**Kick-off: belt drive linear actuator, short stroke**

We supply machine builders who assemble pick-and-place, dispensing and inspection machines on 20-series aluminium profile frames. They want a ready-made belt drive linear actuator to bolt in, instead of designing an axis for every machine. We expect to build 200 a year.

**What it must do**
- Travel 337 mm. Orders for other strokes will follow, so a new stroke should change as few pieces as possible.
- Carry 5 kg on a level axis, with the load's centre over the middle of the carriage and up to 50 mm above its face, and accelerate it at 5 m/s².
- Give 33 N of rated thrust at the carriage, and reach 1250 mm/s without load.
- Run back and forth through an eight-hour shift, indoors and dry, at 5 to 40 °C.
- Survive a jam at the motor's full pull without damage. Customers will drive it into things while setting up.

**What it must fit**
- The body bolts to 20-series frames with M5 screws in slot nuts. The carriage takes 20-series profile on M5 holes 20 mm apart.
- Customers replace motors from their own stock, so the motor face is NEMA 23: 38.1 mm pilot, four holes on a 47.14 mm square, 6.35 mm shaft.
- The customer's cabinet provides 24 V and the motor driver.
- Length: the stroke plus 300 mm at most. Width up to 150 mm, height up to 75 mm.
- Mass up to 2 kg, because some customers hang one axis on another.
- A 12 mm test finger must not reach the places where the belt runs onto its pulleys.

**How we build**
We are a small workshop that cuts and assembles aluminium machine parts. There will be no moulds or dies made for this product. One person assembles each unit with hand tools.

---

**What the load asks of the belt**

The payload needs 5 kg × 5 m/s² = 25 N. The carriage adds about 0.2 kg. The rotor of a NEMA 23 motor weighs about 0.16 kg and acts like another 0.2 kg at the belt. Together that is 5.4 × 5 = 27 N, before drag. The rated 33 N at the carriage therefore leaves a few newtons for friction. The harder case is the jam, where the motor's whole pull goes into belt, shaft and idler.

**A rail that hides the return run**

A belt axis needs a guide, a beam and room for two belt runs. A ball guide on a beam would run more stiffly, but it needs a true seat, adds height, and makes every new stroke a matter of two long parts. I use V-slot profile in 6063-T6, whose slots guide the wheels directly. A new stroke is then a saw cut and a different length of belt.

A 20 x 20 profile has no hollow, so the belt would return underneath and take the bottom mounting slot. A 20 x 40 laid flat has its hollow only 10 mm below the top, too close for a sensible pulley. Stood upright, the hollow's middle is 20 mm below the top face. The upper run lies along the top slot and the lower one returns inside. The bottom slot, and the lower side slots between the end plates, stay free for the customer's frame.

The slot's throat is 6.25 mm and the belt's teeth hang into it, so the belt is 5 mm wide.

**Pulley, motor and current**

The distance from top slot to hollow suits a 20-tooth pulley at 3 mm pitch: 60 mm a turn and 19.1 mm pitch diameter. The top speed is then 1250 rpm. A 40-tooth pulley would halve the motor's speed but also the pull, and its lower run would miss the hollow.

I choose a stepper, which holds position by its current and needs no encoder wiring. It gives 1.24 N m at 2.8 A. At full current that is 1240 / 9.55 = 130 N, more than a 5 mm belt should see. Set to 1.25 A rms, the driver allows 58 N in a stall. That leaves a reserve over the 33 N, which an open-loop motor needs. Copper heating falls to (1.25 / 2.8)² = 20% of rated, which suits a full shift.

**Belt tension has a narrow window**

The carriage divides the belt into a direct run and a run round the idler, and the shorter one takes most of the thrust. At the motor stop the direct run is 68 mm of 1056 mm and takes 94%. With 40 N in each run, the rated thrust leaves it 40 − 31 = 9 N, still taut.

The motor's shaft may run under 75 N at 20 mm from the flange, which equals 115 N at the belt's 13 mm. The rated thrust puts 80 + 33 × 0.87 = 109 N there. The shaft reaches its limit at 43 N of tension, and the short run goes slack below 31 N, so the tension is kept between 37 and 40 N. Aluminium grows more with heat than glass cords do, so what the tension becomes at 5 and 40 °C has still to be worked out from the belt's stiffness.

In a jam the shaft sees 131 N standing still: 131 × 13 / 24.9 mm³ = 68 MPa, where even mild steel yields at about 235 MPa. The idler sees up to 125 N and the tight run 94 N, against about 100 N that I estimate for this belt.

**Carriage on four wheels**

Four stock acetal V-wheels run in the upper side slots, 64 mm apart along the rail and 39.7 mm across. With the load 50 mm above the plate, acceleration tips it by about 25 N × 54 mm. Over 64 mm that is 21 N a pair, or 10.5 N a wheel, against 12 N of payload weight on each. All four stay pressed down.

One pair stands on plain 8 mm spacers. The other stands on eccentrics with 0.7 mm of throw each way, which take up the play.

The plate is 3 mm 6061-T6, 90 x 104 mm, with M5 holes on a 10 mm grid. Each belt end passes over a 4 mm bar at the plate's edge, down through a slot and back on itself. Its teeth mesh with its own, and a cable tie keeps them together, so there is no clamp to make.

**End plates that also set the stroke**

Both end plates are flat 3 mm 6061-T6 on the back of the rail, and both stand higher than it, so the carriage plate stops against their edges. They overlap the rail by 35 and 38 mm. With the 90 mm carriage this takes the stroke plus 163 mm of rail. Tensioning can leave the idler plate up to 3.5 mm further in, so the rail gets 4 mm more: the stroke plus 167 mm, 504 mm here.

Either end could tension the belt. Moving the motor means shifting the heaviest piece, so the idler plate moves. Its double nut slides in one rail slot, and a hole beyond the axle takes a spring balance.

**Making 200 a year without tooling**

The plates are laser-cut. The holes that must be close (wheels, idler axle, idler plate screws) are drilled in jigs. The idler is turned from acetal, with both bearing seats cut in one chucking so that they line up. It runs on two 625 bearings. Wheels, spacers, pulley, motor and belt are bought.

The covers are printed in ABS. A cover that grips both sides of a plate would print with overhangs, so each is a body, a face and a rim, all printed flat and cemented together.

**Keeping fingers out**

Each cover slides over its end plate from outside and is held by one M5 screw in a rail slot. The gate toward the rail is 32 mm high, enough for the 26 mm idler to pass. Above the rail it leaves a 6 mm opening. The belt rises toward the carriage there and still clears the gate by 1.5 mm.

**Wiring**

Nothing on the carriage needs a wire. Four motor wires leave the rear cap through a sleeve to a latching 3 A plug. Limit switches are the customer's and go on slot nuts.

**Assembly and service**

The carriage goes onto the rail first, and its eccentrics are set. The covers' slot nuts follow, then the motor plate to a gauge, the motor with its pulley, and the loose idler end. The belt is threaded and tied. With the carriage at the motor stop, a spring balance pulls the idler plate with 80 N while its two screws are tightened. The covers come last. To change a belt, undo one screw a cover, slide the covers off and loosen the idler plate; the new belt is tensioned in the same way.

**Check against the brief**

- Travel: met, 341 mm from stop to stop with the idler plate at its nominal place. Tensioning can leave that plate up to 3.5 mm further in, and 341 − 3.5 = 337.5 mm remain; a 500 mm rail would leave 333.5 mm. The margin is small, so each unit is measured. A new stroke changes only rail and belt.
- 5 kg at 5 m/s²: 27 N plus drag, against 58 N at standstill. To be tested at speed, with ramps rounded over 50 ms.
- Rated thrust of 33 N: to be tested. I expect it to hold up to about 1000 mm/s.
- 1250 mm/s without load: to be tested.
- Full shift: motor heating is low; wheel and belt life at 5 to 40 °C are to be tested.
- Jam: missed at the motor's full 2.8 A, where the belt would see 40 + 130 × 0.94 = 162 N against about 100 N. To be tested with the customer's driver set to 1.25 A and no higher: the belt's margin is small, its 100 N needs the maker's figure before release, and a jam on the way out from the motor stop slackens the short run. May the target rest on that setting, or does the buyer want a motor of 0.55 N m, which gives 550 / 9.55 = 58 N at its full current? A strike on an end plate at speed is a miss too, until there are bumpers.
- Size: met. Length is stroke plus 273 mm, and up to 298 mm with bumpers, of 300 mm allowed; height 66 mm of 75 mm; width 121 mm, or about 132 mm with the plug, of 150 mm.
- Mass: met by estimate, 1.6 kg of 2 kg.
- Frame: met in part. The drive cover hangs 3 mm below the rail, so a frame under the rail must end where the rail does. Brackets on the lower side slots must stay within 17 mm of the rail's underside, or the wheel screws strike them; a 20 mm profile doesn't fit there, which is a miss. Packing of 4 mm under the rail lets the frame run on past it; does the buyer need profile at the side too?
- Carriage: met for a 20 x 40 mm profile laid flat across the middle, screwed from below beside the rail. The holes over the rail can't be reached from below while the carriage is on it. Over the outer rows of holes it needs packing, to clear the 2 mm heads of the wheel screws.
- Motor face: met, NEMA 23, with a 38.3 mm hole for the 38.1 mm pilot, four 5.5 mm holes on the 47.14 mm square and a 6.35 mm pulley bore. The 1.25 A suits only this motor; one from the customer's stock must be set to the current that gives it 0.55 N m.
- Test finger: met, 6 mm opening against a 12 mm finger.
- No moulds or dies, hand assembly: met.

The weak spots stay open. The tension must be set with care. Lost steps go unnoticed without an encoder, so the customer's machine must home again after a jam. There is no bumper, so the end plates must not be struck at speed, and the gap between carriage and end plates can pinch. Both plates need broad rubber bumpers, whose thickness and seat on a 3 mm edge have to be worked out and tested for a strike at full speed; the rail grows by their thickness, the belt by twice that, and the length limit leaves about 25 mm for both. They can't make the gap safe for a finger: the loaded carriage at 1 m/s brings 5.4 × 1² / 2 = 2.7 J, which 12 mm of rubber stops with 225 N at the very least. The manual calls for a guard on the customer's machine. There is no brake, so an upright axis would drop its load, and 5 kg hangs with 49 N on a drive rated for 33 N. A label on the drive cover must therefore say that the axis is for level use only.

**No release with bare end plates**

The bumpers and the label aren't in the model that follows. The bumpers, the label, the maker's figure for the belt and the buyer's answers on jams and side profile hold up its release.

design.py (build123d, millimetres) builds the pieces and their assembly, and ends with product, the parts list, where each made piece names the folder of its shop programs. Its other words: bodies: what moves as one, the first standing still; joins: how the copies of a body hold; joints: a tree, each at 0 in the pose drawn; stops: copies that meet at the end of a range; couples: gears, screws, belts and cables; cables: drawn only; order: each copy with the way it comes from, and how far; show: about six seconds of the product at work; stands: false if it is held, hung or bolted down; mounted: what a wall, door or bench holds; in_place: wound, tied or threaded where it sits; carries: the load of its use; yearly: how many are made in a year; spec: the ratings, loads, sizes and flows of such a product; drives: what moves each axis; tools: tool points with their payload. Part 1 of 2:

FILE: design.py
"""Belt drive linear actuator: NEMA 23 stepper, 20 x 40 V-slot rail, medium gantry, at least 337 mm of travel."""

import math

from build123d import *


# Rail: 20-series V-slot, 20 x 40, cut to the ordered stroke plus 167, of which 4 allow for the idler plate's setting
RAIL_LENGTH = 504
MODULE = 20
RAIL_CORNER = 1.5
SLOT_MOUTH, SLOT_THROAT, SLOT_ROOM, SLOT_FLOOR = 9.2, 6.25, 11, 5.7
SLOT_LIP, SLOT_DEPTH = 1.8, 6.1
SLOT_LINE = 0.25  # depth of the vee along the middle of each slot's floor
RAIL_WEB = 1.5
CORE_HOLE = 4.2  # tapping size for M5

# Fasteners, all M5 but the set screws
M5, M5_PITCH, M5_CLOSE, M5_FREE = 5, 0.8, 5.1, 5.5
LOW_HEAD_D, LOW_HEAD_H, KEY_AF = 9, 2, 3
BUTTON_D, BUTTON_H = 9.5, 2.75
AXLE_SCREW, MOTOR_SCREW, SLOT_SCREW = 30, 15, 8  # lengths
NUT_AF, NUT_HEX, NUT_HEIGHT = 8, 4.7, 6.2
SLOT_NUT_WIDTH, SLOT_NUT_BODY, SLOT_NUT_BEVEL = 10, 3.3, 1.8  # behind the lips
SLOT_NUT_NECK, SLOT_NUT_RISE, SLOT_NUT_LEAD = 6, 1, 0.4  # between the lips
NUT_BALL_D, NUT_BALL_AT = 3, 5  # the sprung ball that keeps a single nut in its place
SHIM_D, SHIM_T = 8, 1
BEARING_625 = (5, 16, 5, 8.5)  # bore, outside, width, over the inner ring
BEARING_PLAY, SEAL_RIM, SEAL_SUNK = 0.01, 1.2, 0.2
M3, M3_PITCH, SET_SCREW = 3, 0.5, 5
LEAD_IN = 0.3

# Plates, 3 mm aluminium
PLATE_T, PLATE_CORNER = 3, 3
GRID = 10
GANTRY_LENGTH, GANTRY_WIDTH = 90, 104
GANTRY_CIRCLE = 40
GANTRY_GRID = {0: (0, 1, -1), 1: (0, 2, 3, -2, -3), 2: range(-4, 5)}  # grid row along the rail: its places across
WHEEL_BASE = 64
WHEEL_ROWS = (0, 10, 20)  # further out, for rails of 40 and 60
ECCENTRIC_HOLE = 7.2
CROSS_SLOT = 26
BELT_SLOT_LENGTH, BELT_SLOT_WIDTH, BELT_SLOT_PITCH, BELT_BAR = 11, 3, 25, 4
MOTOR_PLATE_HEIGHT, MOTOR_PLATE_LAP = 60, 35
MOTOR_SLOT_FROM, MOTOR_SLOT_TO, MOTOR_SLOT_WIDTH = 3, 27, 5.2
MOTOR_PLATE_SCREW = 6  # first screw from the rail's end
IDLER_PLATE_LENGTH, IDLER_PLATE_HEIGHT, IDLER_PLATE_LAP = 75, 40, 38
IDLER_PLATE_SCREW = 8  # first hole from the plate's end
IDLER_OVERHANG = 21  # axle beyond the rail's end
HOOK_HOLE, HOOK_AT = 5, 10  # beyond the axle, for the spring balance that tensions the belt

# Wheels and spacers: stock V-slot hardware, 90 degree wheels on two 625 bearings
WHEEL_D, WHEEL_WIDTH, WHEEL_FLANK = 23.89, 10.23, 2.56
BEARING_SEAT, BEARING_RIB = 15.92, 14  # 0.08 tight; the rib is caught between the clamped bearings
WHEEL_PRELOAD = 0.06  # by which the eccentrics press each wheel into its slot
SPACER_D, SPACER_LENGTH, SPACER_BORE = 10, 8, 5.2
ECCENTRIC_AF, ECCENTRIC_LENGTH, COLLAR_D, COLLAR_LENGTH = 10, 6, 7.14, 2.5
ECCENTRICITY = 0.7  # sets a wheel in or out by this much
MARK_D, MARK_DEPTH = 1.5, 0.6  # on the flat nearest the bore

# Belt and pulleys: 3GT, 20 teeth, 60 mm a turn. The belt's teeth run in the slot's throat, so it is 5 wide.
BELT_PITCH, BELT_WIDTH, BELT_BACKING, BELT_TOOTH = 3, 5, 1.26, 1.14
TOOTH_TIP_R, TOOTH_FLANK_AT, TOOTH_ROOT_R = 0.85, 0.61, 0.25  # the 3GT form, with flanks of R1.52
TEETH, PULLEY_D, PULLEY_TRACK = 20, 18.34, 6
GROOVE_PLAY, GROOVE_FLARE, GROOVE_EDGE_R = 0.03, 0.25, 0.3  # 0.08 of backlash
FLANGE_D, FLANGE_T = 24, 1
FLANGE_LEAD, FLANGE_BEVEL = 1, 0.4  # the flanges of both pulleys lead the belt in over their last millimetre
HUB_D, HUB_LENGTH = 17, 7
IDLER_D, IDLER_FLANGE, IDLER_TRACK = 19, 26, PULLEY_TRACK  # the flanges stand 1.1 over the belt's back
IDLER_RIB = 2 * SHIM_T
FOLD_LIFT, FOLD_MESH, FOLD_REACH = -0.5, 6, 44  # from the plate's lower edge
FOLD_TEETH = 6  # in mesh beyond each end
TIE_AT, TIE_WIDTH, TIE_T, TIE_HEAD = 11, 2.5, 1, 4.4

# Motor: NEMA 23, 56 long
MOTOR_SQUARE, MOTOR_LENGTH, MOTOR_FLANGE, MOTOR_CORNER = 56.4, 56, 5, 4
MOTOR_HOLES, MOTOR_HOLE = 47.14, 5.2
MOTOR_FLUTE, MOTOR_EDGE = 6, 1.6
FRONT_CAP, REAR_CAP = 11, 9
PILOT_D, PILOT_H, PILOT_RECESS, PILOT_PLAY = 38.1, 1.6, 33, 0.2
SHAFT_D, SHAFT_LENGTH, SHAFT_FLAT, SHAFT_FLAT_LENGTH, SHAFT_PLAY = 6.35, 21, 0.5, 18, 0.02
POLES, POLE_WIDTH, YOKE_AF, SHOE_D, STATOR_BORE, COIL_T = 8, 5, 46, 34, 30, 3.5
ROTOR_TEETH, ROTOR_D, ROTOR_STACK, MAGNET_D, MAGNET_T, MOTOR_TOOTH = 50, 29.8, 14, 26, 2, 0.9
BEARING_608 = (8, 22, 7, 12)
FRONT_BEARING_Z, REAR_BEARING_Z, WAVE_T, BOSS_D, END_TURN_ROOM = -9, -53.5, 0.5, 26, 7
TIE_BOLT_AT, TIE_BOLT_LENGTH, TIE_BOLT_HEAD = (24, 13), 48, (5.5, 2.4)
WIRE_D, WIRE_PITCH, GROMMET = 1.4, 1.5, (8, 6)
LEAD_Z = -51.2  # where the wires leave the rear cap
SLEEVE_D, SLEEVE_BORE, SLEEVE_LENGTH = 5.2, 4.2, 28
PLUG_WIDTH, PLUG_T, PLUG_LENGTH, PLUG_PITCH = 12.5, 5.5, 14, 2.5  # SM series, 4 ways

# Covers
COVER_CORNER = 2
COVER_PLAY, GLUE_PLAY = 0.4, 0.2  # to slide over the plate, and in the cemented joints
FACE_T, TAB_T, RIM_T = 1.2, 1.2, 1.4
FLARE, FLARE_LENGTH = 1, 3  # on each side of the mouth of the plate's groove
TAB_LENGTH, TAB_HEIGHT, TAB_CORNER, TAB_HOLE_AT = 13, 20, 1.5, 7.5
TAB_RIB_GAP, TAB_RIB_H = 6.5, 0.6
TAB_LEAD, RIB_TAPER, RIB_TIP = 1, 4, 0.2  # the bevel of the tab's end and the points of its ribs
DRIVE_COVER = (66, 66, MOTOR_PLATE_HEIGHT)  # length, height, height of the plate inside
IDLER_COVER = (36, 45, IDLER_PLATE_HEIGHT)
COVER_SHOULDER, COVER_GATE_WALL, COVER_GATE = 1.6, 2.4, 32
SPIGOT_H = 1.2
RIM_KEY_LENGTH, RIM_KEY_T, RIM_KEY_H, RIM_KEY_AT = 6, 1, 1.2, 8

# Places
AXIS_Z = DRIVE_COVER[1] / 2  # motor, upper side slots and wheels
RAIL_Z = AXIS_Z - MODULE / 2
SIDE_Y = MODULE / 2
BACK_Y = SIDE_Y + PLATE_T
MOTOR_X = -DRIVE_COVER[0] / 2
IDLER_X = RAIL_LENGTH + IDLER_OVERHANG
IDLER_PLATE_X = RAIL_LENGTH - IDLER_PLATE_LAP
IDLER_COVER_X = IDLER_PLATE_X + IDLER_PLATE_LENGTH + (IDLER_COVER[1] - IDLER_PLATE_HEIGHT) / 2 - IDLER_COVER[0]
IDLER_DROP = IDLER_D / 2 + BELT_TOOTH - PULLEY_D / 2  # keeps the upper run level
IDLER_AXLE = (IDLER_X - IDLER_PLATE_X, -IDLER_DROP)
IDLER_PLATE_HOLES = [(IDLER_PLATE_SCREW + k * MODULE, 0) for k in (0, 1)]
CARRIAGE_X = 250
TRAVEL = (MOTOR_PLATE_LAP + GANTRY_LENGTH / 2 - CARRIAGE_X, IDLER_PLATE_X - GANTRY_LENGTH / 2 - CARRIAGE_X)
BEARING_STACK = BEARING_625[2] + SHIM_T / 2  # from a wheel's middle to a bearing's outer face
WHEEL_Y = SIDE_Y + WHEEL_D / 2 - (SLOT_MOUTH - WHEEL_WIDTH) / 2 - WHEEL_FLANK - WHEEL_PRELOAD
GANTRY_Z = AXIS_Z + BEARING_STACK + SHIM_T + SPACER_LENGTH
IDLER_STACK = BEARING_625[2] + IDLER_RIB / 2
IDLER_SPACER_LENGTH = SIDE_Y - IDLER_STACK - SHIM_T
BELT_TOP = AXIS_Z + PULLEY_D / 2 + BELT_BACKING
FEED = TEETH * BELT_PITCH
PITCH_R = FEED / math.pi / 2
FOLD_TAIL = FOLD_MESH + FOLD_TEETH * BELT_PITCH
FOLD_T = 2 * BELT_BACKING + BELT_TOOTH  # two strands, teeth in mesh
HUB_END = -PULLEY_TRACK / 2 - FLANGE_T - HUB_LENGTH
SET_SCREW_Z = HUB_END + HUB_LENGTH / 2
SET_SCREW_WAYS = ((0, 1, 0), (-1, 0, 0))  # the first bears on the shaft's flat
WHEEL_HOLES = [(sx * WHEEL_BASE / 2, sy * WHEEL_Y) for sy in (-1, 1) for sx in (-1, 1)]
WHEEL_AXES = [(CARRIAGE_X + x + ECCENTRICITY * (y > 0), y) for x, y in WHEEL_HOLES]  # eccentrics at mid throw
MOTOR_CORNERS = [(sx * MOTOR_HOLES / 2, sy * MOTOR_HOLES / 2) for sx in (-1, 1) for sy in (-1, 1)]
TIE_BOLTS = [Vector(TIE_BOLT_AT).rotate(Axis.Z, a) for a in range(0, 360, 90)]

ON_BASE = (Align.CENTER, Align.CENTER, Align.MIN)
HANGING = (Align.CENTER, Align.CENTER, Align.MAX)


def slot_outline():
    """One V-slot, open toward +y, about the centre of its 20 mm module."""
    face = MODULE / 2
    half = [(SLOT_MOUTH / 2, face), (SLOT_THROAT / 2, face - (SLOT_MOUTH - SLOT_THROAT) / 2),
            (SLOT_THROAT / 2, face - SLOT_LIP), (SLOT_ROOM / 2, face - SLOT_LIP),
            (SLOT_ROOM / 2, face - SLOT_DEPTH + (SLOT_ROOM - SLOT_FLOOR) / 2), (SLOT_FLOOR / 2, face - SLOT_DEPTH),
            (SLOT_LINE, face - SLOT_DEPTH)]
    return [(-u, v) for u, v in half] + [(0, face - SLOT_DEPTH - SLOT_LINE)] + half[::-1]


def rail_section():
    with BuildSketch() as section:
        RectangleRounded(MODULE, 2 * MODULE, RAIL_CORNER)
        for end in (1, -1):
            with Locations((0, end * MODULE / 2)):
                Circle(CORE_HOLE / 2, mode=Mode.SUBTRACT)
                for turn in (90, 90 - end * 90, 270):
                    Polygon(*slot_outline(), align=None, rotation=turn, mode=Mode.SUBTRACT)
        # The hollow through which the belt returns
        core = MODULE - SLOT_DEPTH - SLOT_FLOOR / 2 - RAIL_WEB * math.sqrt(2)
        side, waist = MODULE / 2 - SLOT_LIP, (MODULE - SLOT_ROOM) / 2 - SLOT_LIP
        half = [(core - SLOT_DEPTH, SLOT_DEPTH), (core - waist, waist), (side, waist)]
        half += [(u, -v) for u, v in half[::-1]]
        Polygon(*[(-u, v) for u, v in half], *half[::-1], align=None, mode=Mode.SUBTRACT)
    return section.sketch


def make_rail():
    """Its six slots take 20-series slot nuts and V-wheels."""
    with BuildPart() as rail:
        with BuildSketch(Plane.YZ):
            add(rail_section())
        extrude(amount=RAIL_LENGTH)
    return rail.part


def hole_edges(face, places):
    return [edge for edge in face.edges().filter_by(GeomType.CIRCLE)
            if any(math.dist((edge.arc_center.X, edge.arc_center.Y), place) < 0.01 for place in places)]


def make_gantry_plate():
    with BuildPart() as plate:
        with BuildSketch():
            RectangleRounded(GANTRY_LENGTH, GANTRY_WIDTH, PLATE_CORNER)
            # Tool face: M5 on the 10 mm grid of the 20-series extrusions, and on a 40 mm circle
            with Locations(*[(row * GRID, k * GRID) for row in range(-2, 3) for k in GANTRY_GRID[abs(row)]]):
                Circle(M5_CLOSE / 2, mode=Mode.SUBTRACT)
            with PolarLocations(GANTRY_CIRCLE / 2, 4, 45):
                Circle(M5_CLOSE / 2, mode=Mode.SUBTRACT)
            with GridLocations(WHEEL_BASE, 0, 2, 1):
                SlotOverall(CROSS_SLOT, M5_CLOSE, rotation=90, mode=Mode.SUBTRACT)
            # Wheel holes: plain on the near side, for eccentric collars on the far side
            for side, d in ((-1, M5_CLOSE), (1, ECCENTRIC_HOLE)):
                with Locations(*[(k * WHEEL_BASE / 2, side * (WHEEL_Y + out)) for k in (-1, 0, 1) for out in WHEEL_ROWS]):
                    Circle(d / 2, mode=Mode.SUBTRACT)
            with GridLocations(GANTRY_LENGTH - 2 * BELT_BAR - BELT_SLOT_WIDTH, BELT_SLOT_PITCH, 2, 3):
                SlotOverall(BELT_SLOT_LENGTH, BELT_SLOT_WIDTH, rotation=90, mode=Mode.SUBTRACT)
        extrude(amount=PLATE_T)
        chamfer(hole_edges(plate.faces().sort_by(Axis.Z)[0], WHEEL_HOLES), LEAD_IN)  # for the collars
    return plate.part


def make_motor_plate():
    """About the motor's axis. Mates with NEMA 23: pilot 38.1, holes on 47.14."""
    length = MOTOR_PLATE_HEIGHT / 2 - MOTOR_X + MOTOR_PLATE_LAP
    with BuildPart() as plate:
        with BuildSketch():
            with Locations(((length - MOTOR_PLATE_HEIGHT) / 2, 0)):
                RectangleRounded(length, MOTOR_PLATE_HEIGHT, PLATE_CORNER)
            Circle((PILOT_D + PILOT_PLAY) / 2, mode=Mode.SUBTRACT)
            with Locations(*MOTOR_CORNERS):
                Circle(M5_FREE / 2, mode=Mode.SUBTRACT)
            with Locations(((MOTOR_SLOT_FROM + MOTOR_SLOT_TO) / 2 - MOTOR_X, 0)):
                with GridLocations(0, GRID, 1, 5):
                    SlotCenterToCenter(MOTOR_SLOT_TO - MOTOR_SLOT_FROM, MOTOR_SLOT_WIDTH, mode=Mode.SUBTRACT)
        extrude(amount=PLATE_T)
    return plate.part


def make_idler_plate():
    """From the middle of the end that lies on the rail."""
    with BuildPart() as plate:
        with BuildSketch():
            RectangleRounded(IDLER_PLATE_LENGTH, IDLER_PLATE_HEIGHT, PLATE_CORNER, align=(Align.MIN, Align.CENTER))
            with Locations(*IDLER_PLATE_HOLES):
                Circle(M5_CLOSE / 2, mode=Mode.SUBTRACT)  # close on their screws, so that the loose plate stays square
                with GridLocations(0, 2 * GRID, 1, 2):
                    Circle(M5_FREE / 2, mode=Mode.SUBTRACT)
            with Locations(IDLER_AXLE):
                Circle(M5_CLOSE / 2, mode=Mode.SUBTRACT)
                with Locations((HOOK_AT, 0)):
                    Circle(HOOK_HOLE / 2, mode=Mode.SUBTRACT)
        extrude(amount=PLATE_T)
        chamfer(hole_edges(plate.faces().sort_by(Axis.Z)[-1], [IDLER_AXLE]), LEAD_IN)
        chamfer(hole_edges(plate.faces().sort_by(Axis.Z)[0], IDLER_PLATE_HOLES), LEAD_IN)
    return plate.part


def bearing_bore(width, rib):
    """Half section of two 625 seats with a rib between them, from the upper face to the lower."""
    upper = [(BEARING_SEAT / 2 + LEAD_IN, width / 2), (BEARING_SEAT / 2, width / 2 - LEAD_IN),
             (BEARING_SEAT / 2, rib / 2), (BEARING_RIB / 2, rib / 2)]
    return upper + [(r, -z) for r, z in upper[::-1]]


def make_idler():
    rim, track = IDLER_FLANGE / 2, IDLER_TRACK / 2
    upper = [(IDLER_D / 2, track), (rim - FLANGE_LEAD, track), (rim, track + FLANGE_BEVEL), (rim, IDLER_STACK)]
    with BuildPart() as idler:
        with BuildSketch(Plane.XZ):
            Polygon(*bearing_bore(2 * IDLER_STACK, IDLER_RIB), *[(r, -z) for r, z in upper[::-1]], *upper, align=None)
        revolve(axis=Axis.Z)
    return idler.part


def cover_room(size, grown=0.0):
    """The room for the end plate, open toward the rail, which lies at +x. Covers are drawn from the foot of their tab."""
    length, height, plate = size
    wall = (height - plate) / 2 - COVER_PLAY - grown
    with BuildSketch(mode=Mode.PRIVATE) as room:
        RectangleRounded(2 * (length - wall), height - 2 * wall, 1)
    return room.sketch


def cover_outline(size):
    with BuildSketch(mode=Mode.PRIVATE) as outline:
        RectangleRounded(size[0], size[1], COVER_CORNER, align=(Align.MAX, Align.CENTER))
    return outline.sketch


def tabbed_outline(size):
    with BuildSketch(mode=Mode.PRIVATE) as outline:
        add(cover_outline(size))
        Rectangle(TAB_LENGTH, TAB_HEIGHT, align=(Align.MIN, Align.CENTER))
        fillet([v for v in outline.vertices() if abs(abs(v.Y) - TAB_HEIGHT / 2) < 0.01], TAB_CORNER)
        with Locations((TAB_HOLE_AT, 0)):
            Circle(M5_FREE / 2, mode=Mode.SUBTRACT)
    return outline.sketch


def rim_keys(size, grown=0.0):
    """Three keys along the edge of the plate's room."""
    length, height, plate = size
    side = plate / 2 + COVER_PLAY + RIM_KEY_T / 2
    with BuildSketch(mode=Mode.PRIVATE) as keys:
        with Locations((-RIM_KEY_AT, side), (-RIM_KEY_AT, -side), Location((height / 2 - length - side, 0), 90)):
            Rectangle(RIM_KEY_LENGTH + 2 * grown, RIM_KEY_T + 2 * grown)
    return keys.sketch


def flare(size, grown, z):
    """The wedge that opens a floor at height z toward the mouth of the plate's room."""
    with BuildPart(mode=Mode.PRIVATE) as wedge:
        with BuildSketch(Plane.XZ):
            Polygon((0, z), (-FLARE_LENGTH, z), (0, z - FLARE), align=None)
        extrude(amount=size[2] / 2 + COVER_PLAY + grown, both=True)
    return wedge.part


def tab_rib(x, width, height):
    """A section of one of the tab's ribs, with the slope of the slot's flank."""
    inner = TAB_RIB_GAP / 2
    with BuildSketch(Plane.YZ.offset(x), mode=Mode.PRIVATE) as section:
        Polygon((inner, 0), (inner + width, 0), (inner + width - height, height), (inner, height), align=None)
    return section.sketch


def cover_body(size, passes):
    """The rail's side lies at z = 0. Passes: the height of what stands on the plate, over which the gate wall slides."""
    plate_at = MODULE - COVER_PLAY
    depth = MODULE + PLATE_T + COVER_PLAY
    with BuildPart() as body:
        extrude(tabbed_outline(size), -TAB_T)
        extrude(cover_outline(size), depth)
        with BuildSketch():
            add(cover_room(size, -COVER_SHOULDER))
            with Locations((-COVER_GATE_WALL, 0)):
                Rectangle(size[0], size[1], align=(Align.MAX, Align.CENTER), mode=Mode.INTERSECT)
        extrude(amount=depth, both=True, mode=Mode.SUBTRACT)
        Box(4 * COVER_GATE_WALL, COVER_GATE, depth, align=ON_BASE, mode=Mode.SUBTRACT)  # for the belt
        for grown, z in ((-COVER_SHOULDER, plate_at - passes), (0, plate_at)):
            with BuildSketch(Plane.XY.offset(z)):
                add(cover_room(size, grown))
            extrude(amount=depth, mode=Mode.SUBTRACT)
            add(flare(size, grown, z), mode=Mode.SUBTRACT)
        with BuildSketch(Plane.XY.offset(depth)):
            add(rim_keys(size, GLUE_PLAY))
        extrude(amount=-RIM_KEY_H - GLUE_PLAY, mode=Mode.SUBTRACT)
        # Two ribs sit on the slot's flanks: they clock the cover and carry the screw's head
        width, point = (SLOT_MOUTH - TAB_RIB_GAP) / 2, TAB_LENGTH - TAB_LEAD
        rib = loft([tab_rib(0, width, TAB_RIB_H), tab_rib(point - RIB_TAPER, width, TAB_RIB_H), tab_rib(point, 2 * RIB_TIP, RIB_TIP)], ruled=True)
        mirror(rib, about=Plane.XZ)
        with BuildSketch(Plane.XZ):  # the tab's end rides up onto the rail
            Polygon((TAB_LENGTH, 0), (point, 0), (TAB_LENGTH, -TAB_T / 2), align=None)
        extrude(amount=TAB_HEIGHT / 2, both=True, mode=Mode.SUBTRACT)
    return body.part


def cover_face(size):
    """The outer side lies at z = 0. A full spigot locates the face in the body and doubles its thickness."""
    with BuildPart() as face:
        extrude(tabbed_outline(size), FACE_T)
        with BuildSketch(Plane.XY.offset(FACE_T)):
            add(cover_room(size, -COVER_SHOULDER - GLUE_PLAY))
            with Locations((-COVER_GATE_WALL - GLUE_PLAY, 0)):
                Rectangle(size[0], size[1], align=(Align.MAX, Align.CENTER), mode=Mode.INTERSECT)
        extrude(amount=SPIGOT_H)
        chamfer(face.faces().sort_by(Axis.Z)[-1].edges(), LEAD_IN)
    return face.part


def cover_rim(size):
    """Hooks behind the plate's edge. It is keyed to the body and cemented along the whole width of its wall."""
    with BuildPart() as rim:
        with BuildSketch():
            add(cover_outline(size))
            add(cover_room(size, -COVER_SHOULDER), mode=Mode.SUBTRACT)
        extrude(amount=RIM_T)
        add(flare(size, 0, RIM_T), mode=Mode.SUBTRACT)
        with BuildSketch(Plane.XY.offset(RIM_T)):
            add(rim_keys(size))
        extrude(amount=RIM_KEY_H)
    return rim.part


def make_drive_cover_body():
    return cover_body(DRIVE_COVER, LOW_HEAD_H)


def make_drive_cover_face():
    return cover_face(DRIVE_COVER)


def make_drive_cover_rim():
    return cover_rim(DRIVE_COVER)


def make_idler_cover_body():
    return cover_body(IDLER_COVER, 0)


def make_idler_cover_face():
    return cover_face(IDLER_COVER)


def make_idler_cover_rim():
    return cover_rim(IDLER_COVER)


# Bought parts


def ring(bore, outside, width):
    with BuildPart() as part:
        Cylinder(outside / 2, width, align=ON_BASE)
        Hole(bore / 2)
    return part.part


def make_inner_ring(size):
    return ring(size[0], size[3], size[2])


def make_outer_ring(size):
    """With the balls, cage and seals."""
    with BuildPart() as part:
        Cylinder(size[1] / 2, size[2], align=ON_BASE)
        chamfer(part.edges().filter_by(GeomType.CIRCLE), LEAD_IN)
        Hole(size[3] / 2 + BEARING_PLAY)
        with Locations((0, 0, 0), (0, 0, size[2])):
            Cylinder(size[1] / 2 - SEAL_RIM, 2 * SEAL_SUNK, mode=Mode.SUBTRACT)
    return part.part


def make_shim():
    return ring(M5_CLOSE, SHIM_D, SHIM_T)


def make_wheel():
    r, z = WHEEL_D / 2, WHEEL_WIDTH / 2
    with BuildPart() as wheel:
        with BuildSketch(Plane.XZ):
            Polygon(*bearing_bore(WHEEL_WIDTH, SHIM_T), (r - WHEEL_FLANK, -z), (r, WHEEL_FLANK - z), (r, z - WHEEL_FLANK),
                    (r - WHEEL_FLANK, z), align=None)
        revolve(axis=Axis.Z)
    return wheel.part


def make_wheel_core():
    """The two inner rings of an assembled wheel, with the shim that its supplier centres between them."""
    with BuildPart() as core:
        Cylinder(SHIM_D / 2, SHIM_T)
        with Locations((0, 0, -BEARING_STACK), (0, 0, SHIM_T / 2)):
            Cylinder(BEARING_625[3] / 2, BEARING_625[2], align=ON_BASE)
        Hole(BEARING_625[0] / 2)
    return core.part


def make_spacer(length):
    with BuildPart() as tube:
        Cylinder(SPACER_D / 2, length, align=ON_BASE)
        Hole(SPACER_BORE / 2)
        chamfer(tube.edges().filter_by(GeomType.CIRCLE), LEAD_IN)
    return tube.part


def make_eccentric_spacer():
    """About the collar's axis; the bore lies toward +y."""
    with BuildPart() as body:
        Cylinder(ECCENTRIC_AF / math.sqrt(3), ECCENTRIC_LENGTH, align=ON_BASE)
        chamfer(body.edges().filter_by(GeomType.CIRCLE), 2 * LEAD_IN)
        with BuildSketch():
            RegularPolygon(ECCENTRIC_AF / 2, 6, major_radius=False)
        extrude(amount=ECCENTRIC_LENGTH, mode=Mode.INTERSECT)
        Cylinder(COLLAR_D / 2, ECCENTRIC_LENGTH + COLLAR_LENGTH, align=ON_BASE)
        chamfer(body.edges().sort_by(Axis.Z)[-1], LEAD_IN)
        with Locations((0, ECCENTRICITY)):
            Hole(M5_CLOSE / 2)
        with Locations(Plane((0, ECCENTRIC_AF / 2, ECCENTRIC_LENGTH / 2), z_dir=(0, 1, 0))):
            Hole(MARK_D / 2, MARK_DEPTH)
    return body.part


def key_socket(af, top, depth):
    with BuildPart(mode=Mode.PRIVATE) as socket:
        with BuildSketch(Plane.XY.offset(top)):
            RegularPolygon(af / 2, 6, major_radius=False)
        extrude(amount=-depth)
    return socket.part


def make_low_head_screw(length):
    with BuildPart() as screw:
        Cylinder(LOW_HEAD_D / 2, LOW_HEAD_H, align=ON_BASE)
        fillet(screw.edges().sort_by(Axis.Z)[-1], 0.6)
        Cylinder(M5 / 2, length, align=HANGING)
        chamfer(screw.edges().sort_by(Axis.Z)[0], 0.6)
        add(key_socket(KEY_AF, LOW_HEAD_H, 2.5), mode=Mode.SUBTRACT)
    return screw.part


def make_button_screw():
    with BuildPart() as screw:
        with BuildSketch(Plane.XZ):
            with BuildLine():
                Polyline((1.9, BUTTON_H), (0, BUTTON_H), (0, -SLOT_SCREW), (M5 / 2 - 0.6, -SLOT_SCREW), (M5 / 2, 0.6 - SLOT_SCREW),
                         (M5 / 2, 0), (BUTTON_D / 2, 0), (BUTTON_D / 2, 0.4))
                RadiusArc((BUTTON_D / 2, 0.4), (1.9, BUTTON_H), -5.5)
            make_face()
        revolve(axis=Axis.Z)
        add(key_socket(KEY_AF, BUTTON_H, 2), mode=Mode.SUBTRACT)
    return screw.part


def make_set_screw():
    with BuildPart() as screw:
        Cylinder(M3 / 2, SET_SCREW, align=HANGING)
        chamfer(screw.edges().sort_by(Axis.Z)[0], 0.36)
        add(key_socket(1.5, 0, 1.95), mode=Mode.SUBTRACT)
    return screw.part


def make_locknut():
    r, corner = NUT_AF / 2, NUT_AF / math.sqrt(3)
    with BuildPart() as nut:
        with BuildSketch(Plane.XZ):
            Polygon((M5 / 2, 0), (r, 0), (corner, 0.5), (corner, NUT_HEX - 0.5), (r, NUT_HEX), (3.75, NUT_HEX),
                    (3.75, NUT_HEIGHT - 0.55), (3.2, NUT_HEIGHT), (M5 / 2, NUT_HEIGHT), align=None)
        revolve(axis=Axis.Z)
        with BuildSketch():
            RegularPolygon(r, 6, major_radius=False)
        extrude(amount=NUT_HEIGHT, mode=Mode.INTERSECT)
    return nut.part


def make_slot_nut(holes, beyond=0):
    """Bears on the slot's lips at z = 0; its first hole lies at the origin. Beyond: extra length after the last hole."""
    wide = SLOT_NUT_WIDTH / 2
    half = [(wide - SLOT_NUT_BEVEL, -SLOT_NUT_BODY), (wide, SLOT_NUT_BEVEL - SLOT_NUT_BODY), (wide, 0),
            (SLOT_NUT_NECK / 2, 0), (SLOT_NUT_NECK / 2, SLOT_NUT_RISE)]
    with BuildPart() as nut:
        with BuildSketch(Plane.YZ.offset(-wide)):
            Polygon(*half, *[(-u, v) for u, v in half[::-1]], align=None)
        extrude(amount=SLOT_NUT_WIDTH + (holes - 1) * MODULE + beyond)
        chamfer(nut.faces().filter_by(Plane.YZ).edges(), SLOT_NUT_LEAD)
        with Locations(*[(k * MODULE, 0) for k in range(holes)]):
            Hole(M5 / 2)
    return nut.part


def make_sprung_slot_nut():
    """Its ball stands on the slot's floor."""
    with BuildPart() as nut:
        add(make_slot_nut(1, NUT_BALL_D))
        with Locations((NUT_BALL_AT, 0, SLOT_LIP - SLOT_DEPTH + NUT_BALL_D / 2)):
            Sphere(NUT_BALL_D / 2)
    return nut.part


def tooth_form(play=0.0, lift=0.0):
    """The flanks and the tip of a 3GT tooth, which points toward +y from the belt's land. Lifting the flanks' centres flares a groove."""
    centre = Vector(-TOOTH_FLANK_AT, -lift)
    to_tip = Vector(0, BELT_TOOTH - TOOTH_TIP_R) - centre
    flank = to_tip.length + TOOTH_TIP_R + play
    foot = Vector(centre.X + math.sqrt(flank**2 - lift**2), 0)
    blend = centre + to_tip.normalized() * flank
    with BuildSketch(mode=Mode.PRIVATE) as tooth:
        with BuildLine():
            RadiusArc(foot, blend, -flank)
            ThreePointArc(blend, (0, BELT_TOOTH + play), (-blend.X, blend.Y))
            RadiusArc((-blend.X, blend.Y), -foot, -flank)
            Line(-foot, foot)
        make_face()
    return tooth.sketch


def belt_tooth():
    """A tooth with its root fillets, on a strip of the backing."""
    with BuildSketch(mode=Mode.PRIVATE) as tooth:
        add(tooth_form())
        Rectangle(BELT_PITCH - 2 * TOOTH_ROOT_R, BELT_BACKING / 2, align=(Align.CENTER, Align.MAX))
        fillet(tooth.vertices().group_by(Axis.Y)[1].sort_by(Axis.X)[1:3], TOOTH_ROOT_R)
    return tooth.sketch


def make_pulley():
    """About the middle of the belt, hub toward -z. Mates with a 3GT belt and a 1/4 inch shaft."""
    track, rim = PULLEY_TRACK / 2, FLANGE_D / 2
    with BuildPart() as pulley:
        with BuildSketch(Plane.XZ):
            Polygon((0, track), (rim - FLANGE_LEAD, track), (rim, track + FLANGE_BEVEL), (rim, track + FLANGE_T), (0, track + FLANGE_T), align=None)
            mirror(about=Plane.XZ)
        revolve(axis=Axis.Z)
        with BuildSketch() as teeth:
            Circle(PULLEY_D / 2)
            with PolarLocations(PULLEY_D / 2, TEETH):
                add(tooth_form(GROOVE_PLAY, GROOVE_FLARE), rotation=90, mode=Mode.SUBTRACT)
            fillet([v for v in teeth.vertices() if math.hypot(v.X, v.Y) > PULLEY_D / 2 - 0.01], GROOVE_EDGE_R)
        extrude(amount=track, both=True)
        with Locations((0, 0, HUB_END)):
            Cylinder(HUB_D / 2, HUB_LENGTH, align=ON_BASE)
        Hole(SHAFT_D / 2)
        chamfer(pulley.faces().sort_by(Axis.Z)[0].edges(), LEAD_IN)
        for way in SET_SCREW_WAYS:  # tapped M3
            with BuildSketch(Plane((0, 0, SET_SCREW_Z), z_dir=way)):
                Circle(M3 / 2)
            extrude(amount=HUB_D / 2, mode=Mode.SUBTRACT)
    return pulley.part


def belt_loop(grown):
    """The outline at the roots of the belt's teeth, about the motor's axis, grown outward."""
    r, big, span = PULLEY_D / 2 + grown, IDLER_D / 2 + BELT_TOOTH + grown, IDLER_X - MOTOR_X
    down = Vector(0, -1).rotate(Axis.Z, -2 * math.degrees(math.atan2(IDLER_DROP, span)))
    idler = Vector(span, -IDLER_DROP)
    with BuildLine(mode=Mode.PRIVATE) as loop:
        ThreePointArc((0, r), (-r, 0), down * r)
        Line(down * r, idler + down * big)
        ThreePointArc(idler + down * big, idler + Vector(big, 0), (span, r))
        Line((span, r), (0, r))
    return Wire(loop.edges())


def make_belt():
    # The belt is one open length, 1168 when trimmed, whose ends fold round the gantry plate. Its upper runs rise straight from
    # the pulleys to the plate, by 8 degrees at most, and clear the covers' gates and the rail by 1.5 or more.
    cords = PITCH_R - PULLEY_D / 2
    form = [sorted((arc @ 0, arc @ 0.5, arc @ 1), key=lambda p: p.X) for arc in belt_tooth().edges().filter_by(GeomType.CIRCLE).sort_by(Axis.X)]
    arcs = []
    for run in belt_loop(cords).order_edges():
        count = round(run.length / BELT_PITCH)
        bend = 1 / (run.radius - cords) if run.geom_type == GeomType.CIRCLE else 0
        for k in range(count):
            at, along = run @ (k / count), run % (k / count)
            inward = Vector(0, 0, 1).cross(along)
            arcs += [[at + along * p.X + inward * (cords + p.Y + bend * p.X**2 / 2) for p in arc] for arc in form]
    teeth = [Edge.make_three_point_arc(*arc) for arc in arcs]
    lands = [Edge.make_line(arcs[k - 1][-1], arcs[k][0]) for k in range(0, len(arcs), len(form))]
    with BuildPart() as belt:
        with BuildSketch(Plane.XY.offset(-BELT_WIDTH / 2)):
            add(Face(belt_loop(BELT_BACKING), [Wire(teeth + lands)]))
        extrude(amount=BELT_WIDTH)
    return belt.part


def make_belt_end():
    """From the plate's lower edge: the belt rises over the bar, goes down its slot and back, teeth on teeth."""
    run, t = BELT_TOP - GANTRY_Z, BELT_BACKING
    upper, lower = FOLD_LIFT + BELT_TOOTH / 2, FOLD_LIFT - BELT_TOOTH / 2
    top, foot = Vector(FOLD_TAIL, upper), Vector(FOLD_REACH - 4, run)
    rise = Plane(top, x_dir=top - foot, z_dir=(0, 0, 1))
    # The teeth round the bar are left off
    with BuildPart() as end:
        with BuildSketch(Plane.XZ) as fold:
            Polygon((FOLD_REACH, run), (FOLD_REACH, run + 0.3), (FOLD_TAIL, upper + t), (FOLD_MESH, upper + t), (0.6, PLATE_T + t),
                    (-BELT_BAR - t, PLATE_T + t), (-BELT_BAR - t, -t), (0.6, -t), (FOLD_MESH, lower - t), (FOLD_TAIL, lower - t),
                    (FOLD_TAIL, lower), (FOLD_MESH, lower), (0.3, 0), (-BELT_BAR, 0), (-BELT_BAR, PLATE_T), (0.3, PLATE_T),
                    (FOLD_MESH, upper), top, foot, align=None)
            fillet(fold.vertices().group_by(Axis.X)[0], t)
            with Locations(((FOLD_MESH + FOLD_TAIL) / 2, FOLD_LIFT)):
                with GridLocations(BELT_PITCH / 2, 0, 2 * FOLD_TEETH, 1):
                    SlotOverall(BELT_TOOTH + t, BELT_PITCH / 2 - 0.2, rotation=90)
            with Locations(*[rise.location * Pos(-(k + 0.75) * BELT_PITCH, 0) for k in range(4)]):
                add(belt_tooth())
        extrude(amount=BELT_WIDTH / 2, both=True)
    return end.part


def make_cable_tie():
    """Round the doubled belt, with its head on the far upper corner."""
    with BuildPart() as tie:
        with BuildSketch(Plane.YZ):
            RectangleRounded(BELT_WIDTH + 2 * TIE_T, FOLD_T + 2 * TIE_T, TIE_T)
            Rectangle(BELT_WIDTH, FOLD_T, mode=Mode.SUBTRACT)
        extrude(amount=TIE_WIDTH / 2, both=True)
        with BuildSketch(Plane.XY.offset(FOLD_T / 2 + 0.2)):
            with Locations((0, BELT_WIDTH / 2 + TIE_T / 2)):
                RectangleRounded(TIE_HEAD, TIE_HEAD, 0.8)
        extrude(amount=TIE_HEAD - TIE_T)
        with Locations((0, BELT_WIDTH / 2 + TIE_T / 2, FOLD_T / 2)):
            Box(TIE_WIDTH, TIE_T, TIE_HEAD, align=ON_BASE)  # the trimmed tail
    return tie.part


def motor_outline():
    """The body's square, fluted at the corners for the nuts."""
    with BuildSketch(mode=Mode.PRIVATE) as outline:
        Rectangle(MOTOR_SQUARE, MOTOR_SQUARE)
        with GridLocations(MOTOR_HOLES + 2 * MOTOR_FLUTE, MOTOR_HOLES + 2 * MOTOR_FLUTE, 2, 2):
            RectangleRounded(4 * MOTOR_FLUTE, 4 * MOTOR_FLUTE, MOTOR_FLUTE, mode=Mode.SUBTRACT)
        fillet([v for v in outline.vertices() if max(abs(v.X), abs(v.Y)) > MOTOR_SQUARE / 2 - 0.01], MOTOR_EDGE)
    return outline.sketch


def make_motor_front_cap():
    """The motor's parts are drawn from the middle of its flange, shaft toward +z."""
    with BuildPart() as cap:
        extrude(motor_outline(), -FRONT_CAP)
        with BuildSketch():
            RectangleRounded(MOTOR_SQUARE, MOTOR_SQUARE, MOTOR_CORNER)
            with Locations(*MOTOR_CORNERS):
                Circle(MOTOR_HOLE / 2, mode=Mode.SUBTRACT)
        extrude(amount=-MOTOR_FLANGE)
        Cylinder(PILOT_D / 2, PILOT_H, align=ON_BASE)
        chamfer(cap.edges().sort_by(Axis.Z)[-1], LEAD_IN)
        Cylinder(PILOT_RECESS / 2, PILOT_H, align=ON_BASE, mode=Mode.SUBTRACT)
        with BuildSketch(Plane.XY.offset(-FRONT_CAP)):
            RegularPolygon(YOKE_AF / 2, POLES, major_radius=False, rotation=180 / POLES)
            Circle(BOSS_D / 2, mode=Mode.SUBTRACT)
            with Locations(*TIE_BOLTS):
                Circle(M3 / 2)
        extrude(amount=END_TURN_ROOM, mode=Mode.SUBTRACT)
        with Locations((0, 0, FRONT_BEARING_Z + BEARING_608[2])):
            Cylinder(BEARING_608[1] / 2, FRONT_CAP, align=HANGING, mode=Mode.SUBTRACT)
            Cylinder(BEARING_608[3] / 2 + 1, 0.5, align=ON_BASE, mode=Mode.SUBTRACT)
        Hole(BEARING_608[0] / 2 + 0.5)
    return cap.part


def make_motor_stator():
    with BuildPart() as stator:
        with BuildSketch(Plane.XY.offset(-FRONT_CAP)):
            add(motor_outline())
            RegularPolygon(YOKE_AF / 2, POLES, major_radius=False, rotation=180 / POLES, mode=Mode.SUBTRACT)
            Circle(SHOE_D / 2)
            with PolarLocations(YOKE_AF / 4, POLES):
                Rectangle(YOKE_AF / 2, POLE_WIDTH)
            Circle(STATOR_BORE / 2, mode=Mode.SUBTRACT)
            with PolarLocations(SHOE_D / 2, POLES, 180 / POLES):
                Rectangle(6, 1.6, mode=Mode.SUBTRACT)
            with Locations(*[Rot(0, 0, pole * 360 / POLES + k * 360 / ROTOR_TEETH) * Pos(STATOR_BORE / 2, 0)
                             for pole in range(POLES) for k in range(-2, 3)]):
                Rectangle(2 * MOTOR_TOOTH, MOTOR_TOOTH, mode=Mode.SUBTRACT)
            with Locations(*TIE_BOLTS):
                Circle(M3 / 2 + 0.2, mode=Mode.SUBTRACT)
        extrude(amount=FRONT_CAP + REAR_CAP - MOTOR_LENGTH)
    return stator.part


def make_motor_coil():
    """On the pole that lies toward +x."""
    stack = MOTOR_LENGTH - FRONT_CAP - REAR_CAP
    with BuildPart() as coil:
        with BuildSketch(Plane((SHOE_D / 2 + 0.2, 0, -FRONT_CAP - stack / 2), x_dir=(0, 1, 0), z_dir=(1, 0, 0))):
            RectangleRounded(POLE_WIDTH + 2 * COIL_T, stack + 2 * COIL_T, COIL_T)
            Rectangle(POLE_WIDTH, stack, mode=Mode.SUBTRACT)
        extrude(amount=(YOKE_AF - SHOE_D) / 2 - 0.7)
    return coil.part


def make_motor_rear_cap():
    joint = REAR_CAP - MOTOR_LENGTH
    with BuildPart() as cap:
        with BuildSketch(Plane.XY.offset(joint)):
            add(motor_outline())
        extrude(amount=-REAR_CAP)
        chamfer(cap.edges().group_by(Axis.Z)[0], 0.4)
        with BuildSketch(Plane.XY.offset(joint)):
            RegularPolygon(YOKE_AF / 2, POLES, major_radius=False, rotation=180 / POLES)
            Circle(BOSS_D / 2, mode=Mode.SUBTRACT)
        extrude(amount=-END_TURN_ROOM, mode=Mode.SUBTRACT)
        with Locations((0, 0, REAR_BEARING_Z - WAVE_T)):
            Cylinder(BEARING_608[1] / 2, REAR_CAP, align=ON_BASE, mode=Mode.SUBTRACT)
        with Locations(*[Plane(p + Vector(0, 0, -MOTOR_LENGTH), z_dir=(0, 0, -1)) for p in TIE_BOLTS]):
            CounterBoreHole(M3 / 2 + 0.2, TIE_BOLT_HEAD[0] / 2 + 0.25, TIE_BOLT_HEAD[1])
        with Locations((MOTOR_SQUARE / 2, 0, joint)):  # the notch for the lead
            Box(MOTOR_SQUARE - YOKE_AF + 1, *GROMMET, align=HANGING, mode=Mode.SUBTRACT)
    return cap.part


def make_motor_grommet():
    with BuildPart() as grommet:
        with BuildSketch(Plane((YOKE_AF / 2, 0, REAR_CAP - MOTOR_LENGTH), x_dir=(0, 1, 0), z_dir=(1, 0, 0))):
            Rectangle(*GROMMET, align=(Align.CENTER, Align.MAX))
            with Locations((0, LEAD_Z + MOTOR_LENGTH - REAR_CAP)):
                SlotCenterToCenter(3 * WIRE_PITCH, WIRE_D + 0.2, mode=Mode.SUBTRACT)
        extrude(amount=(MOTOR_SQUARE - YOKE_AF) / 2 + 1.5)
    return grommet.part


def make_motor_rotor():
    """Shaft, magnet disc and two toothed segments, half a tooth apart."""
    middle = (REAR_CAP - MOTOR_LENGTH - FRONT_CAP) / 2
    shaft, journal, collar = (SHAFT_D - SHAFT_PLAY) / 2, BEARING_608[0] / 2, BEARING_608[0] / 2 + 1.5
    rear = REAR_BEARING_Z + BEARING_608[2]
    with BuildPart() as rotor:
        with BuildSketch(Plane.XZ):
            Polygon((0, REAR_BEARING_Z), (journal, REAR_BEARING_Z), (journal, rear), (collar, rear), (collar, FRONT_BEARING_Z),
                    (journal, FRONT_BEARING_Z), (journal, 0), (shaft, 0), (shaft, SHAFT_LENGTH - 0.5), (shaft - 0.5, SHAFT_LENGTH),
                    (0, SHAFT_LENGTH), align=None)
        revolve(axis=Axis.Z)
        with Locations((0, shaft - SHAFT_FLAT, SHAFT_LENGTH)):
            Box(SHAFT_D, SHAFT_D, SHAFT_FLAT_LENGTH, align=(Align.CENTER, Align.MIN, Align.MAX), mode=Mode.SUBTRACT)
        with Locations((0, 0, middle)):
            Cylinder(MAGNET_D / 2, MAGNET_T)
        for side in (1, -1):
            with BuildSketch(Plane.XY.offset(middle + side * MAGNET_T / 2)):
                Circle(ROTOR_D / 2)
                with PolarLocations(ROTOR_D / 2, ROTOR_TEETH, side * 90 / ROTOR_TEETH):
                    Rectangle(2 * MOTOR_TOOTH, MOTOR_TOOTH, mode=Mode.SUBTRACT)
            extrude(amount=side * ROTOR_STACK)
    return rotor.part


def make_motor_tie_bolt():
    with BuildPart() as bolt:
        Cylinder(TIE_BOLT_HEAD[0] / 2, TIE_BOLT_HEAD[1], align=ON_BASE)
        fillet(bolt.edges().sort_by(Axis.Z)[-1], 1)
        Cylinder(M3 / 2, TIE_BOLT_LENGTH, align=HANGING)
        with Locations((0, 0, TIE_BOLT_HEAD[1])):
            for turn in (0, 90):
                Box(3, 0.7, 1.4, rotation=(0, 0, turn), align=HANGING, mode=Mode.SUBTRACT)
    return bolt.part


def make_motor_wave_washer():
    return ring(BEARING_608[1] - 5, BEARING_608[1] - 0.4, WAVE_T)  # drawn flat


def make_lead_sleeve():
    return ring(SLEEVE_BORE, SLEEVE_D, SLEEVE_LENGTH)


def make_motor_plug():
    """The wires enter at z = 0; the latch lies on the +y side."""
    with BuildPart() as plug:
        Box(PLUG_WIDTH, PLUG_T, PLUG_LENGTH, align=ON_BASE)
        with GridLocations(PLUG_WIDTH + 1.6, PLUG_T - 0.9, 2, 2):  # finger ribs
            Box(2.4, 0.9, 4, align=ON_BASE)
        with Locations((0, PLUG_T / 2, PLUG_LENGTH / 2)):  # the latch rocks on this web
            Box(4, 2, 1.5, align=(Align.CENTER, Align.MIN, Align.CENTER))
        with Locations((0, PLUG_T / 2 + 2, 1)):
            Box(6, 1.2, PLUG_LENGTH - 1, align=(Align.CENTER, Align.MIN, Align.MIN))
        with Locations((0, PLUG_T / 2 + 1.2, PLUG_LENGTH)):
            Box(4, 0.8, 1.5, align=(Align.CENTER, Align.MIN, Align.MAX))
        with GridLocations(PLUG_PITCH, 0, 4, 1):
            Box(1.9, 3, 4, align=ON_BASE, mode=Mode.SUBTRACT)
            with Locations((0, 0, PLUG_LENGTH)):
                Box(1.2, 1.2, 6, align=HANGING, mode=Mode.SUBTRACT)
    return plug.part


def facing_front(x, y, z):
    """A piece's +z toward the viewer, its +y up."""
    return Location((x, y, z), (90, 0, 0))


def facing_back(x, y, z):
    return Location((x, y, z), (-90, 0, 0))

FLIP = Rot(180, 0, 0)
MOTOR = facing_front(MOTOR_X, BACK_Y, AXIS_Z)
PULLEY = facing_front(MOTOR_X, 0, AXIS_Z)
IDLER = facing_front(IDLER_X, 0, AXIS_Z - IDLER_DROP)
WHEELS = [Pos(x, y, AXIS_Z) for x, y in WHEEL_AXES]
COVERS = [facing_back(0, -SIDE_Y, AXIS_Z), facing_back(IDLER_COVER_X, -SIDE_Y, AXIS_Z) * Rot(0, 0, 180)]
FACE_AT = Pos(0, 0, -TAB_T - FACE_T)
RIM_AT = Pos(0, 0, MODULE + PLATE_T + COVER_PLAY + RIM_T) * FLIP
DOUBLE_NUTS = [(MOTOR_PLATE_SCREW, AXIS_Z), (MOTOR_PLATE_SCREW, AXIS_Z - MODULE), (IDLER_PLATE_X + IDLER_PLATE_SCREW, AXIS_Z)]
TAB_SCREWS = [TAB_HOLE_AT, IDLER_COVER_X - TAB_HOLE_AT]
SLEEVE = Plane((13, 62, 39.5), x_dir=(0, 1, 0), z_dir=(12, 0, -5))
PLUG = Plane((47.5, 66, 27.5), x_dir=(-0.7, -0.1, -0.7), z_dir=(0.5, 0.7, -0.6))

if __name__ == "__main__":
    inner, outer, shim, locknut = make_inner_ring(BEARING_625), make_outer_ring(BEARING_625), make_shim(), make_locknut()
    wheel, core, wheel_spacer, eccentric = make_wheel(), make_wheel_core(), make_spacer(SPACER_LENGTH), make_eccentric_spacer()
    axle_screw, motor_screw, slot_screw = (make_low_head_screw(n) for n in (AXLE_SCREW, MOTOR_SCREW, SLOT_SCREW))
    button, set_screw, double_nut, single_nut = make_button_screw(), make_set_screw(), make_slot_nut(2), make_sprung_slot_nut()
    belt_end, tie, coil, tie_bolt = make_belt_end(), make_cable_tie(), make_motor_coil(), make_motor_tie_bolt()
    motor_inner, motor_outer = make_inner_ring(BEARING_608), make_outer_ring(BEARING_608)
    bearings = [IDLER * Pos(0, 0, z) for z in (-IDLER_STACK, IDLER_RIB / 2)]
    shims = [place * Pos(0, 0, BEARING_STACK) for place in WHEELS]
    shims += [place * Pos(0, 0, BEARING_STACK + k * SHIM_T) for k in (1, 2) for place in WHEELS[2:]]  # make up the eccentrics' length
    shims += [IDLER * Pos(0, 0, z) for z in (IDLER_STACK, 0, -SHIM_T, -IDLER_STACK - SHIM_T)]
    motor_bearings = [MOTOR * Pos(0, 0, z) for z in (FRONT_BEARING_Z, REAR_BEARING_Z)]
    assembly = Compound(children=[
        Pos(0, 0, RAIL_Z) * make_rail(),  # Rail-1
        facing_front(MOTOR_X, BACK_Y, AXIS_Z) * make_motor_plate(),  # Motor plate-1
        facing_front(IDLER_PLATE_X, BACK_Y, AXIS_Z) * make_idler_plate(),  # Idler plate-1
        *[facing_back(x, SIDE_Y - SLOT_LIP, z) * double_nut for x, z in DOUBLE_NUTS],  # Double slot nut
        *[facing_back(x + k * MODULE, BACK_Y, z) * slot_screw for x, z in DOUBLE_NUTS for k in (0, 1)],  # Plate screw
        Pos(CARRIAGE_X, 0, GANTRY_Z) * make_gantry_plate(),  # Gantry plate-1
        *[place * wheel for place in WHEELS],  # Wheel
        *[place * core for place in WHEELS],  # Wheel core
        *[place * Pos(0, 0, z) * outer for place in WHEELS for z in (-BEARING_STACK, SHIM_T / 2)],  # Wheel outer ring
        IDLER * make_idler(),  # Idler-1
        *[place * inner for place in bearings],  # Bearing inner ring
        *[place * outer for place in bearings],  # Bearing outer ring
        *[place * shim for place in shims],  # Shim
        *[place * Pos(0, 0, BEARING_STACK + SHIM_T) * wheel_spacer for place in WHEELS[:2]],  # Wheel spacer
        *[Pos(x - ECCENTRICITY, y, GANTRY_Z - ECCENTRIC_LENGTH) * Rot(0, 0, -90) * eccentric for x, y in WHEEL_AXES[2:]],  # Eccentric spacer
        IDLER * Pos(0, 0, -SIDE_Y) * make_spacer(IDLER_SPACER_LENGTH),  # Idler spacer-1
        *[Pos(x, y, GANTRY_Z + PLATE_T) * axle_screw for x, y in WHEEL_AXES],  # Wheel screw
        IDLER * Pos(0, 0, IDLER_STACK + SHIM_T) * axle_screw,  # Idler screw-1
        *[place * Pos(0, 0, -BEARING_STACK) * FLIP * locknut for place in WHEELS],  # Locknut
        IDLER * Pos(0, 0, -BACK_Y) * FLIP * locknut,  # Locknut-5
        *[MOTOR * Pos(x, y, -MOTOR_FLANGE) * FLIP * locknut for x, y in MOTOR_CORNERS],  # Locknut
        *[MOTOR * Pos(x, y, PLATE_T) * motor_screw for x, y in MOTOR_CORNERS],  # Motor screw
        MOTOR * make_motor_front_cap(),  # Motor front cap-1
        MOTOR * make_motor_stator(),  # Motor stator-1
        MOTOR * make_motor_rear_cap(),  # Motor rear cap-1
        MOTOR * make_motor_rotor(),  # Motor rotor-1
        MOTOR * make_motor_grommet(),  # Motor grommet-1
        *[MOTOR * Rot(0, 0, k * 360 / POLES) * coil for k in range(POLES)],  # Motor coil
        *[place * motor_inner for place in motor_bearings],  # Motor bearing inner ring
        *[place * motor_outer for place in motor_bearings],  # Motor bearing outer ring
        MOTOR * Pos(0, 0, REAR_BEARING_Z - WAVE_T) * make_motor_wave_washer(),  # Motor wave washer-1
        *[MOTOR * Pos(p.X, p.Y, TIE_BOLT_HEAD[1] - MOTOR_LENGTH) * FLIP * tie_bolt for p in TIE_BOLTS],  # Motor tie bolt
        SLEEVE.location * make_lead_sleeve(),  # Lead sleeve-1
        PLUG.location * make_motor_plug(),  # Motor plug-1
        PULLEY * make_pulley(),  # Pulley-1
        PULLEY * Pos(0, (SHAFT_D - SHAFT_PLAY) / 2 - SHAFT_FLAT + SET_SCREW, SET_SCREW_Z) * Rot(-90, 0, 0) * set_screw,  # Set screw-1
        PULLEY * Pos(-(SHAFT_D - SHAFT_PLAY) / 2 - SET_SCREW, 0, SET_SCREW_Z) * Rot(0, -90, 0) * set_screw,  # Set screw-2
        PULLEY * make_belt(),  # Belt-1
        *[Pos(CARRIAGE_X + side * GANTRY_LENGTH / 2, 0, GANTRY_Z) * Rot(0, 0, 90 - side * 90) * belt_end for side in (-1, 1)],  # Belt end
        *[Pos(CARRIAGE_X + side * (GANTRY_LENGTH / 2 + TIE_AT), 0, GANTRY_Z + FOLD_LIFT) * tie for side in (-1, 1)],  # Cable tie
        COVERS[0] * make_drive_cover_body(),  # Drive cover body-1
        COVERS[0] * FACE_AT * make_drive_cover_face(),  # Drive cover face-1
        COVERS[0] * RIM_AT * make_drive_cover_rim(),  # Drive cover rim-1
        COVERS[1] * make_idler_cover_body(),  # Idler cover body-1
        COVERS[1] * FACE_AT * make_idler_cover_face(),  # Idler cover face-1
        COVERS[1] * RIM_AT * make_idler_cover_rim(),  # Idler cover rim-1
        *[facing_front(x, SLOT_LIP - SIDE_Y, AXIS_Z) * Rot(0, 0, turn) * single_nut for x, turn in zip(TAB_SCREWS, (0, 180))],  # Slot nut
        *[facing_front(x, -SIDE_Y - TAB_T - FACE_T, AXIS_Z) * button for x in TAB_SCREWS],  # Cover screw
    ])


def copies(name, *numbers):
    return [f"{name}-{n}" for n in numbers]


def made(folder, material, finish, **more):
    return {"folder": folder, "material": material, "finish": finish, **more}


def thread(male, d, pitch, start, end):
    return {"male": male, "d": d, "pitch": pitch, "from": start, "to": end}


def low_head_screw(length, more=""):
    return {"bought": f"low-head hexagon socket screw M5x{length}{more}", "material": "steel", "finish": "blackened steel",
            "threads": [thread(True, M5, M5_PITCH, [0, 0, 0], [0, 0, -length])]}


def slot_nut(name, holes):
    return {"bought": name, "material": "steel", "finish": "blackened steel",
            "threads": [thread(False, M5, M5_PITCH, [k * MODULE, 0, SLOT_NUT_RISE], [k * MODULE, 0, -SLOT_NUT_BODY]) for k in range(holes)]}


def motor_part(material, finish, grams):
    return {"bought": "NEMA 23 stepper motor, 1.8 deg, 2.8 A, 1.24 N m, 56 long, with lead", "material": material, "finish": finish, "grams": grams}


def wheel_part(material, finish):
    return {"bought": "solid V-wheel 23.89 x 10.23, acetal, assembled with two 625-2RS bearings and shim", "material": material, "finish": finish}


def spacer(length):
    return {"bought": f"aluminium spacer M5, {SPACER_D} x {length:g}", "material": "aluminium", "finish": "aluminium"}


def wire(k, colour):
    """From the coils through place k of the grommet and the sleeve to its way of the plug."""
    across, way = (k - 1.5) * WIRE_PITCH, list(SLEEVE.z_dir)
    y = BACK_Y - LEAD_Z
    lane = ((k % 2 - 0.5) * WIRE_PITCH, (k // 2 - 0.5) * WIRE_PITCH)
    pin = (1.5 - PLUG_WAYS.index(colour)) * PLUG_PITCH
    return {"d": WIRE_D, "finish": f"{colour} plastic", "through": [
        ["frame", [MOTOR_X + YOKE_AF / 2 - 2, y, AXIS_Z + across], [1, 0, 0]],
        ["frame", [MOTOR_X + MOTOR_SQUARE / 2 + 2, y, AXIS_Z + across], [1, 0, 0]],
        ["frame", list(SLEEVE.from_local_coords((*lane, 0))), way],
        ["frame", list(SLEEVE.from_local_coords((*lane, SLEEVE_LENGTH))), way],
        *[["frame", list(PLUG.from_local_coords((pin, 0, z))), list(PLUG.z_dir)] for z in (0, 4)]]}


def direct_share(travel):
    """The part of a thrust that the run from pulley to carriage takes. The rest goes round the idler; each run is as stiff as it is short."""
    both = 2 * (IDLER_X - MOTOR_X) + math.pi * IDLER_D / 2 - GANTRY_LENGTH
    return 1 - (CARRIAGE_X + travel - GANTRY_LENGTH / 2 - MOTOR_X) / both


def cover_steps(name):
    return {"group": name, "steps": [
        {"put": [f"{name} body-1"]},
        {"put": [f"{name} face-1"], "from": FRONT, "travel": 10},
        {"put": [f"{name} rim-1"], "from": BACK, "travel": 10}]}


UP, DOWN, FRONT, BACK, LEFT, RIGHT = [0, 0, 1], [0, 0, -1], [0, -1, 0], [0, 1, 0], [-1, 0, 0], [1, 0, 0]
FOUR = (1, 2, 3, 4)
BELT = "open timing belt 3GT, 5 wide, glass cords, 1200 long"
PLUG_WAYS = ("black", "green", "red", "blue")  # A+, A-, B+, B-

# Drive, in N. The driver's current sets the most that the motor can pull, in a jam or at a stop too.
THRUST = 33
HOLDING_TORQUE, MOTOR_AMPS, DRIVER_AMPS = 1240, 2.8, 1.25  # N mm; A rms
STALL = HOLDING_TORQUE * DRIVER_AMPS / MOTOR_AMPS / PITCH_R  # 58 N; an open-loop stepper needs this reserve over the thrust and the axis's own drag
# The worst place is the motor's stop, where the short run takes most of a thrust. It stays taut at the rated thrust if the belt is
# tensioned again below 37 N. A jam may slacken it, by too little to jump a tooth; the tight run stays within the belt's 100 N.
TENSION = 40  # in each run
# The motor's shaft may run under 75 N at 20 from the flange, or 115 N at the belt's 13, and the rated thrust keeps within that.
# These two are the loads of a jam, in which the shaft stands still.
SHAFT_LOAD = 2 * TENSION + STALL * (2 * direct_share(TRAVEL[0]) - 1)  # 131 N
IDLER_LOAD = 2 * (TENSION + STALL * (1 - direct_share(TRAVEL[1])))  # 125 N

ORANGE, BLACK = "#f25c05 plastic", "black plastic"
ANODISED = "black anodised"
WHEEL_TURNING = {n: [f"Wheel-{n}", *copies("Wheel outer ring", 2 * n - 1, 2 * n)] for n in FOUR}
MOTOR_TURNING = ["Motor rotor-1", *copies("Motor bearing inner ring", 1, 2)]
MOTOR_STANDING = ["Motor front cap-1", "Motor stator-1", "Motor rear cap-1", "Motor grommet-1", "Motor wave washer-1",
                  *copies("Motor coil", *range(1, POLES + 1)), *copies("Motor bearing outer ring", 1, 2), *copies("Motor tie bolt", *FOUR)]

product = {
    "name": "Belt drive linear actuator",
    "yearly": 200,
    "pieces": {
        "Rail": made("rail", "aluminium 6063-T6", ANODISED),
        "Gantry plate": made("gantry_plate", "aluminium 6061-T6", ANODISED),
        "Motor plate": made("motor_plate", "aluminium 6061-T6", ANODISED),
        "Idler plate": made("idler_plate", "aluminium 6061-T6", ANODISED),
        "Idler": made("idler", "acetal (POM)", BLACK),
        "Drive cover body": made("drive_cover_body", "ABS", BLACK),
        "Drive cover face": made("drive_cover_face", "ABS", ORANGE),
        "Drive cover rim": made("drive_cover_rim", "ABS", ORANGE),
        "Idler cover body": made("idler_cover_body", "ABS", BLACK),
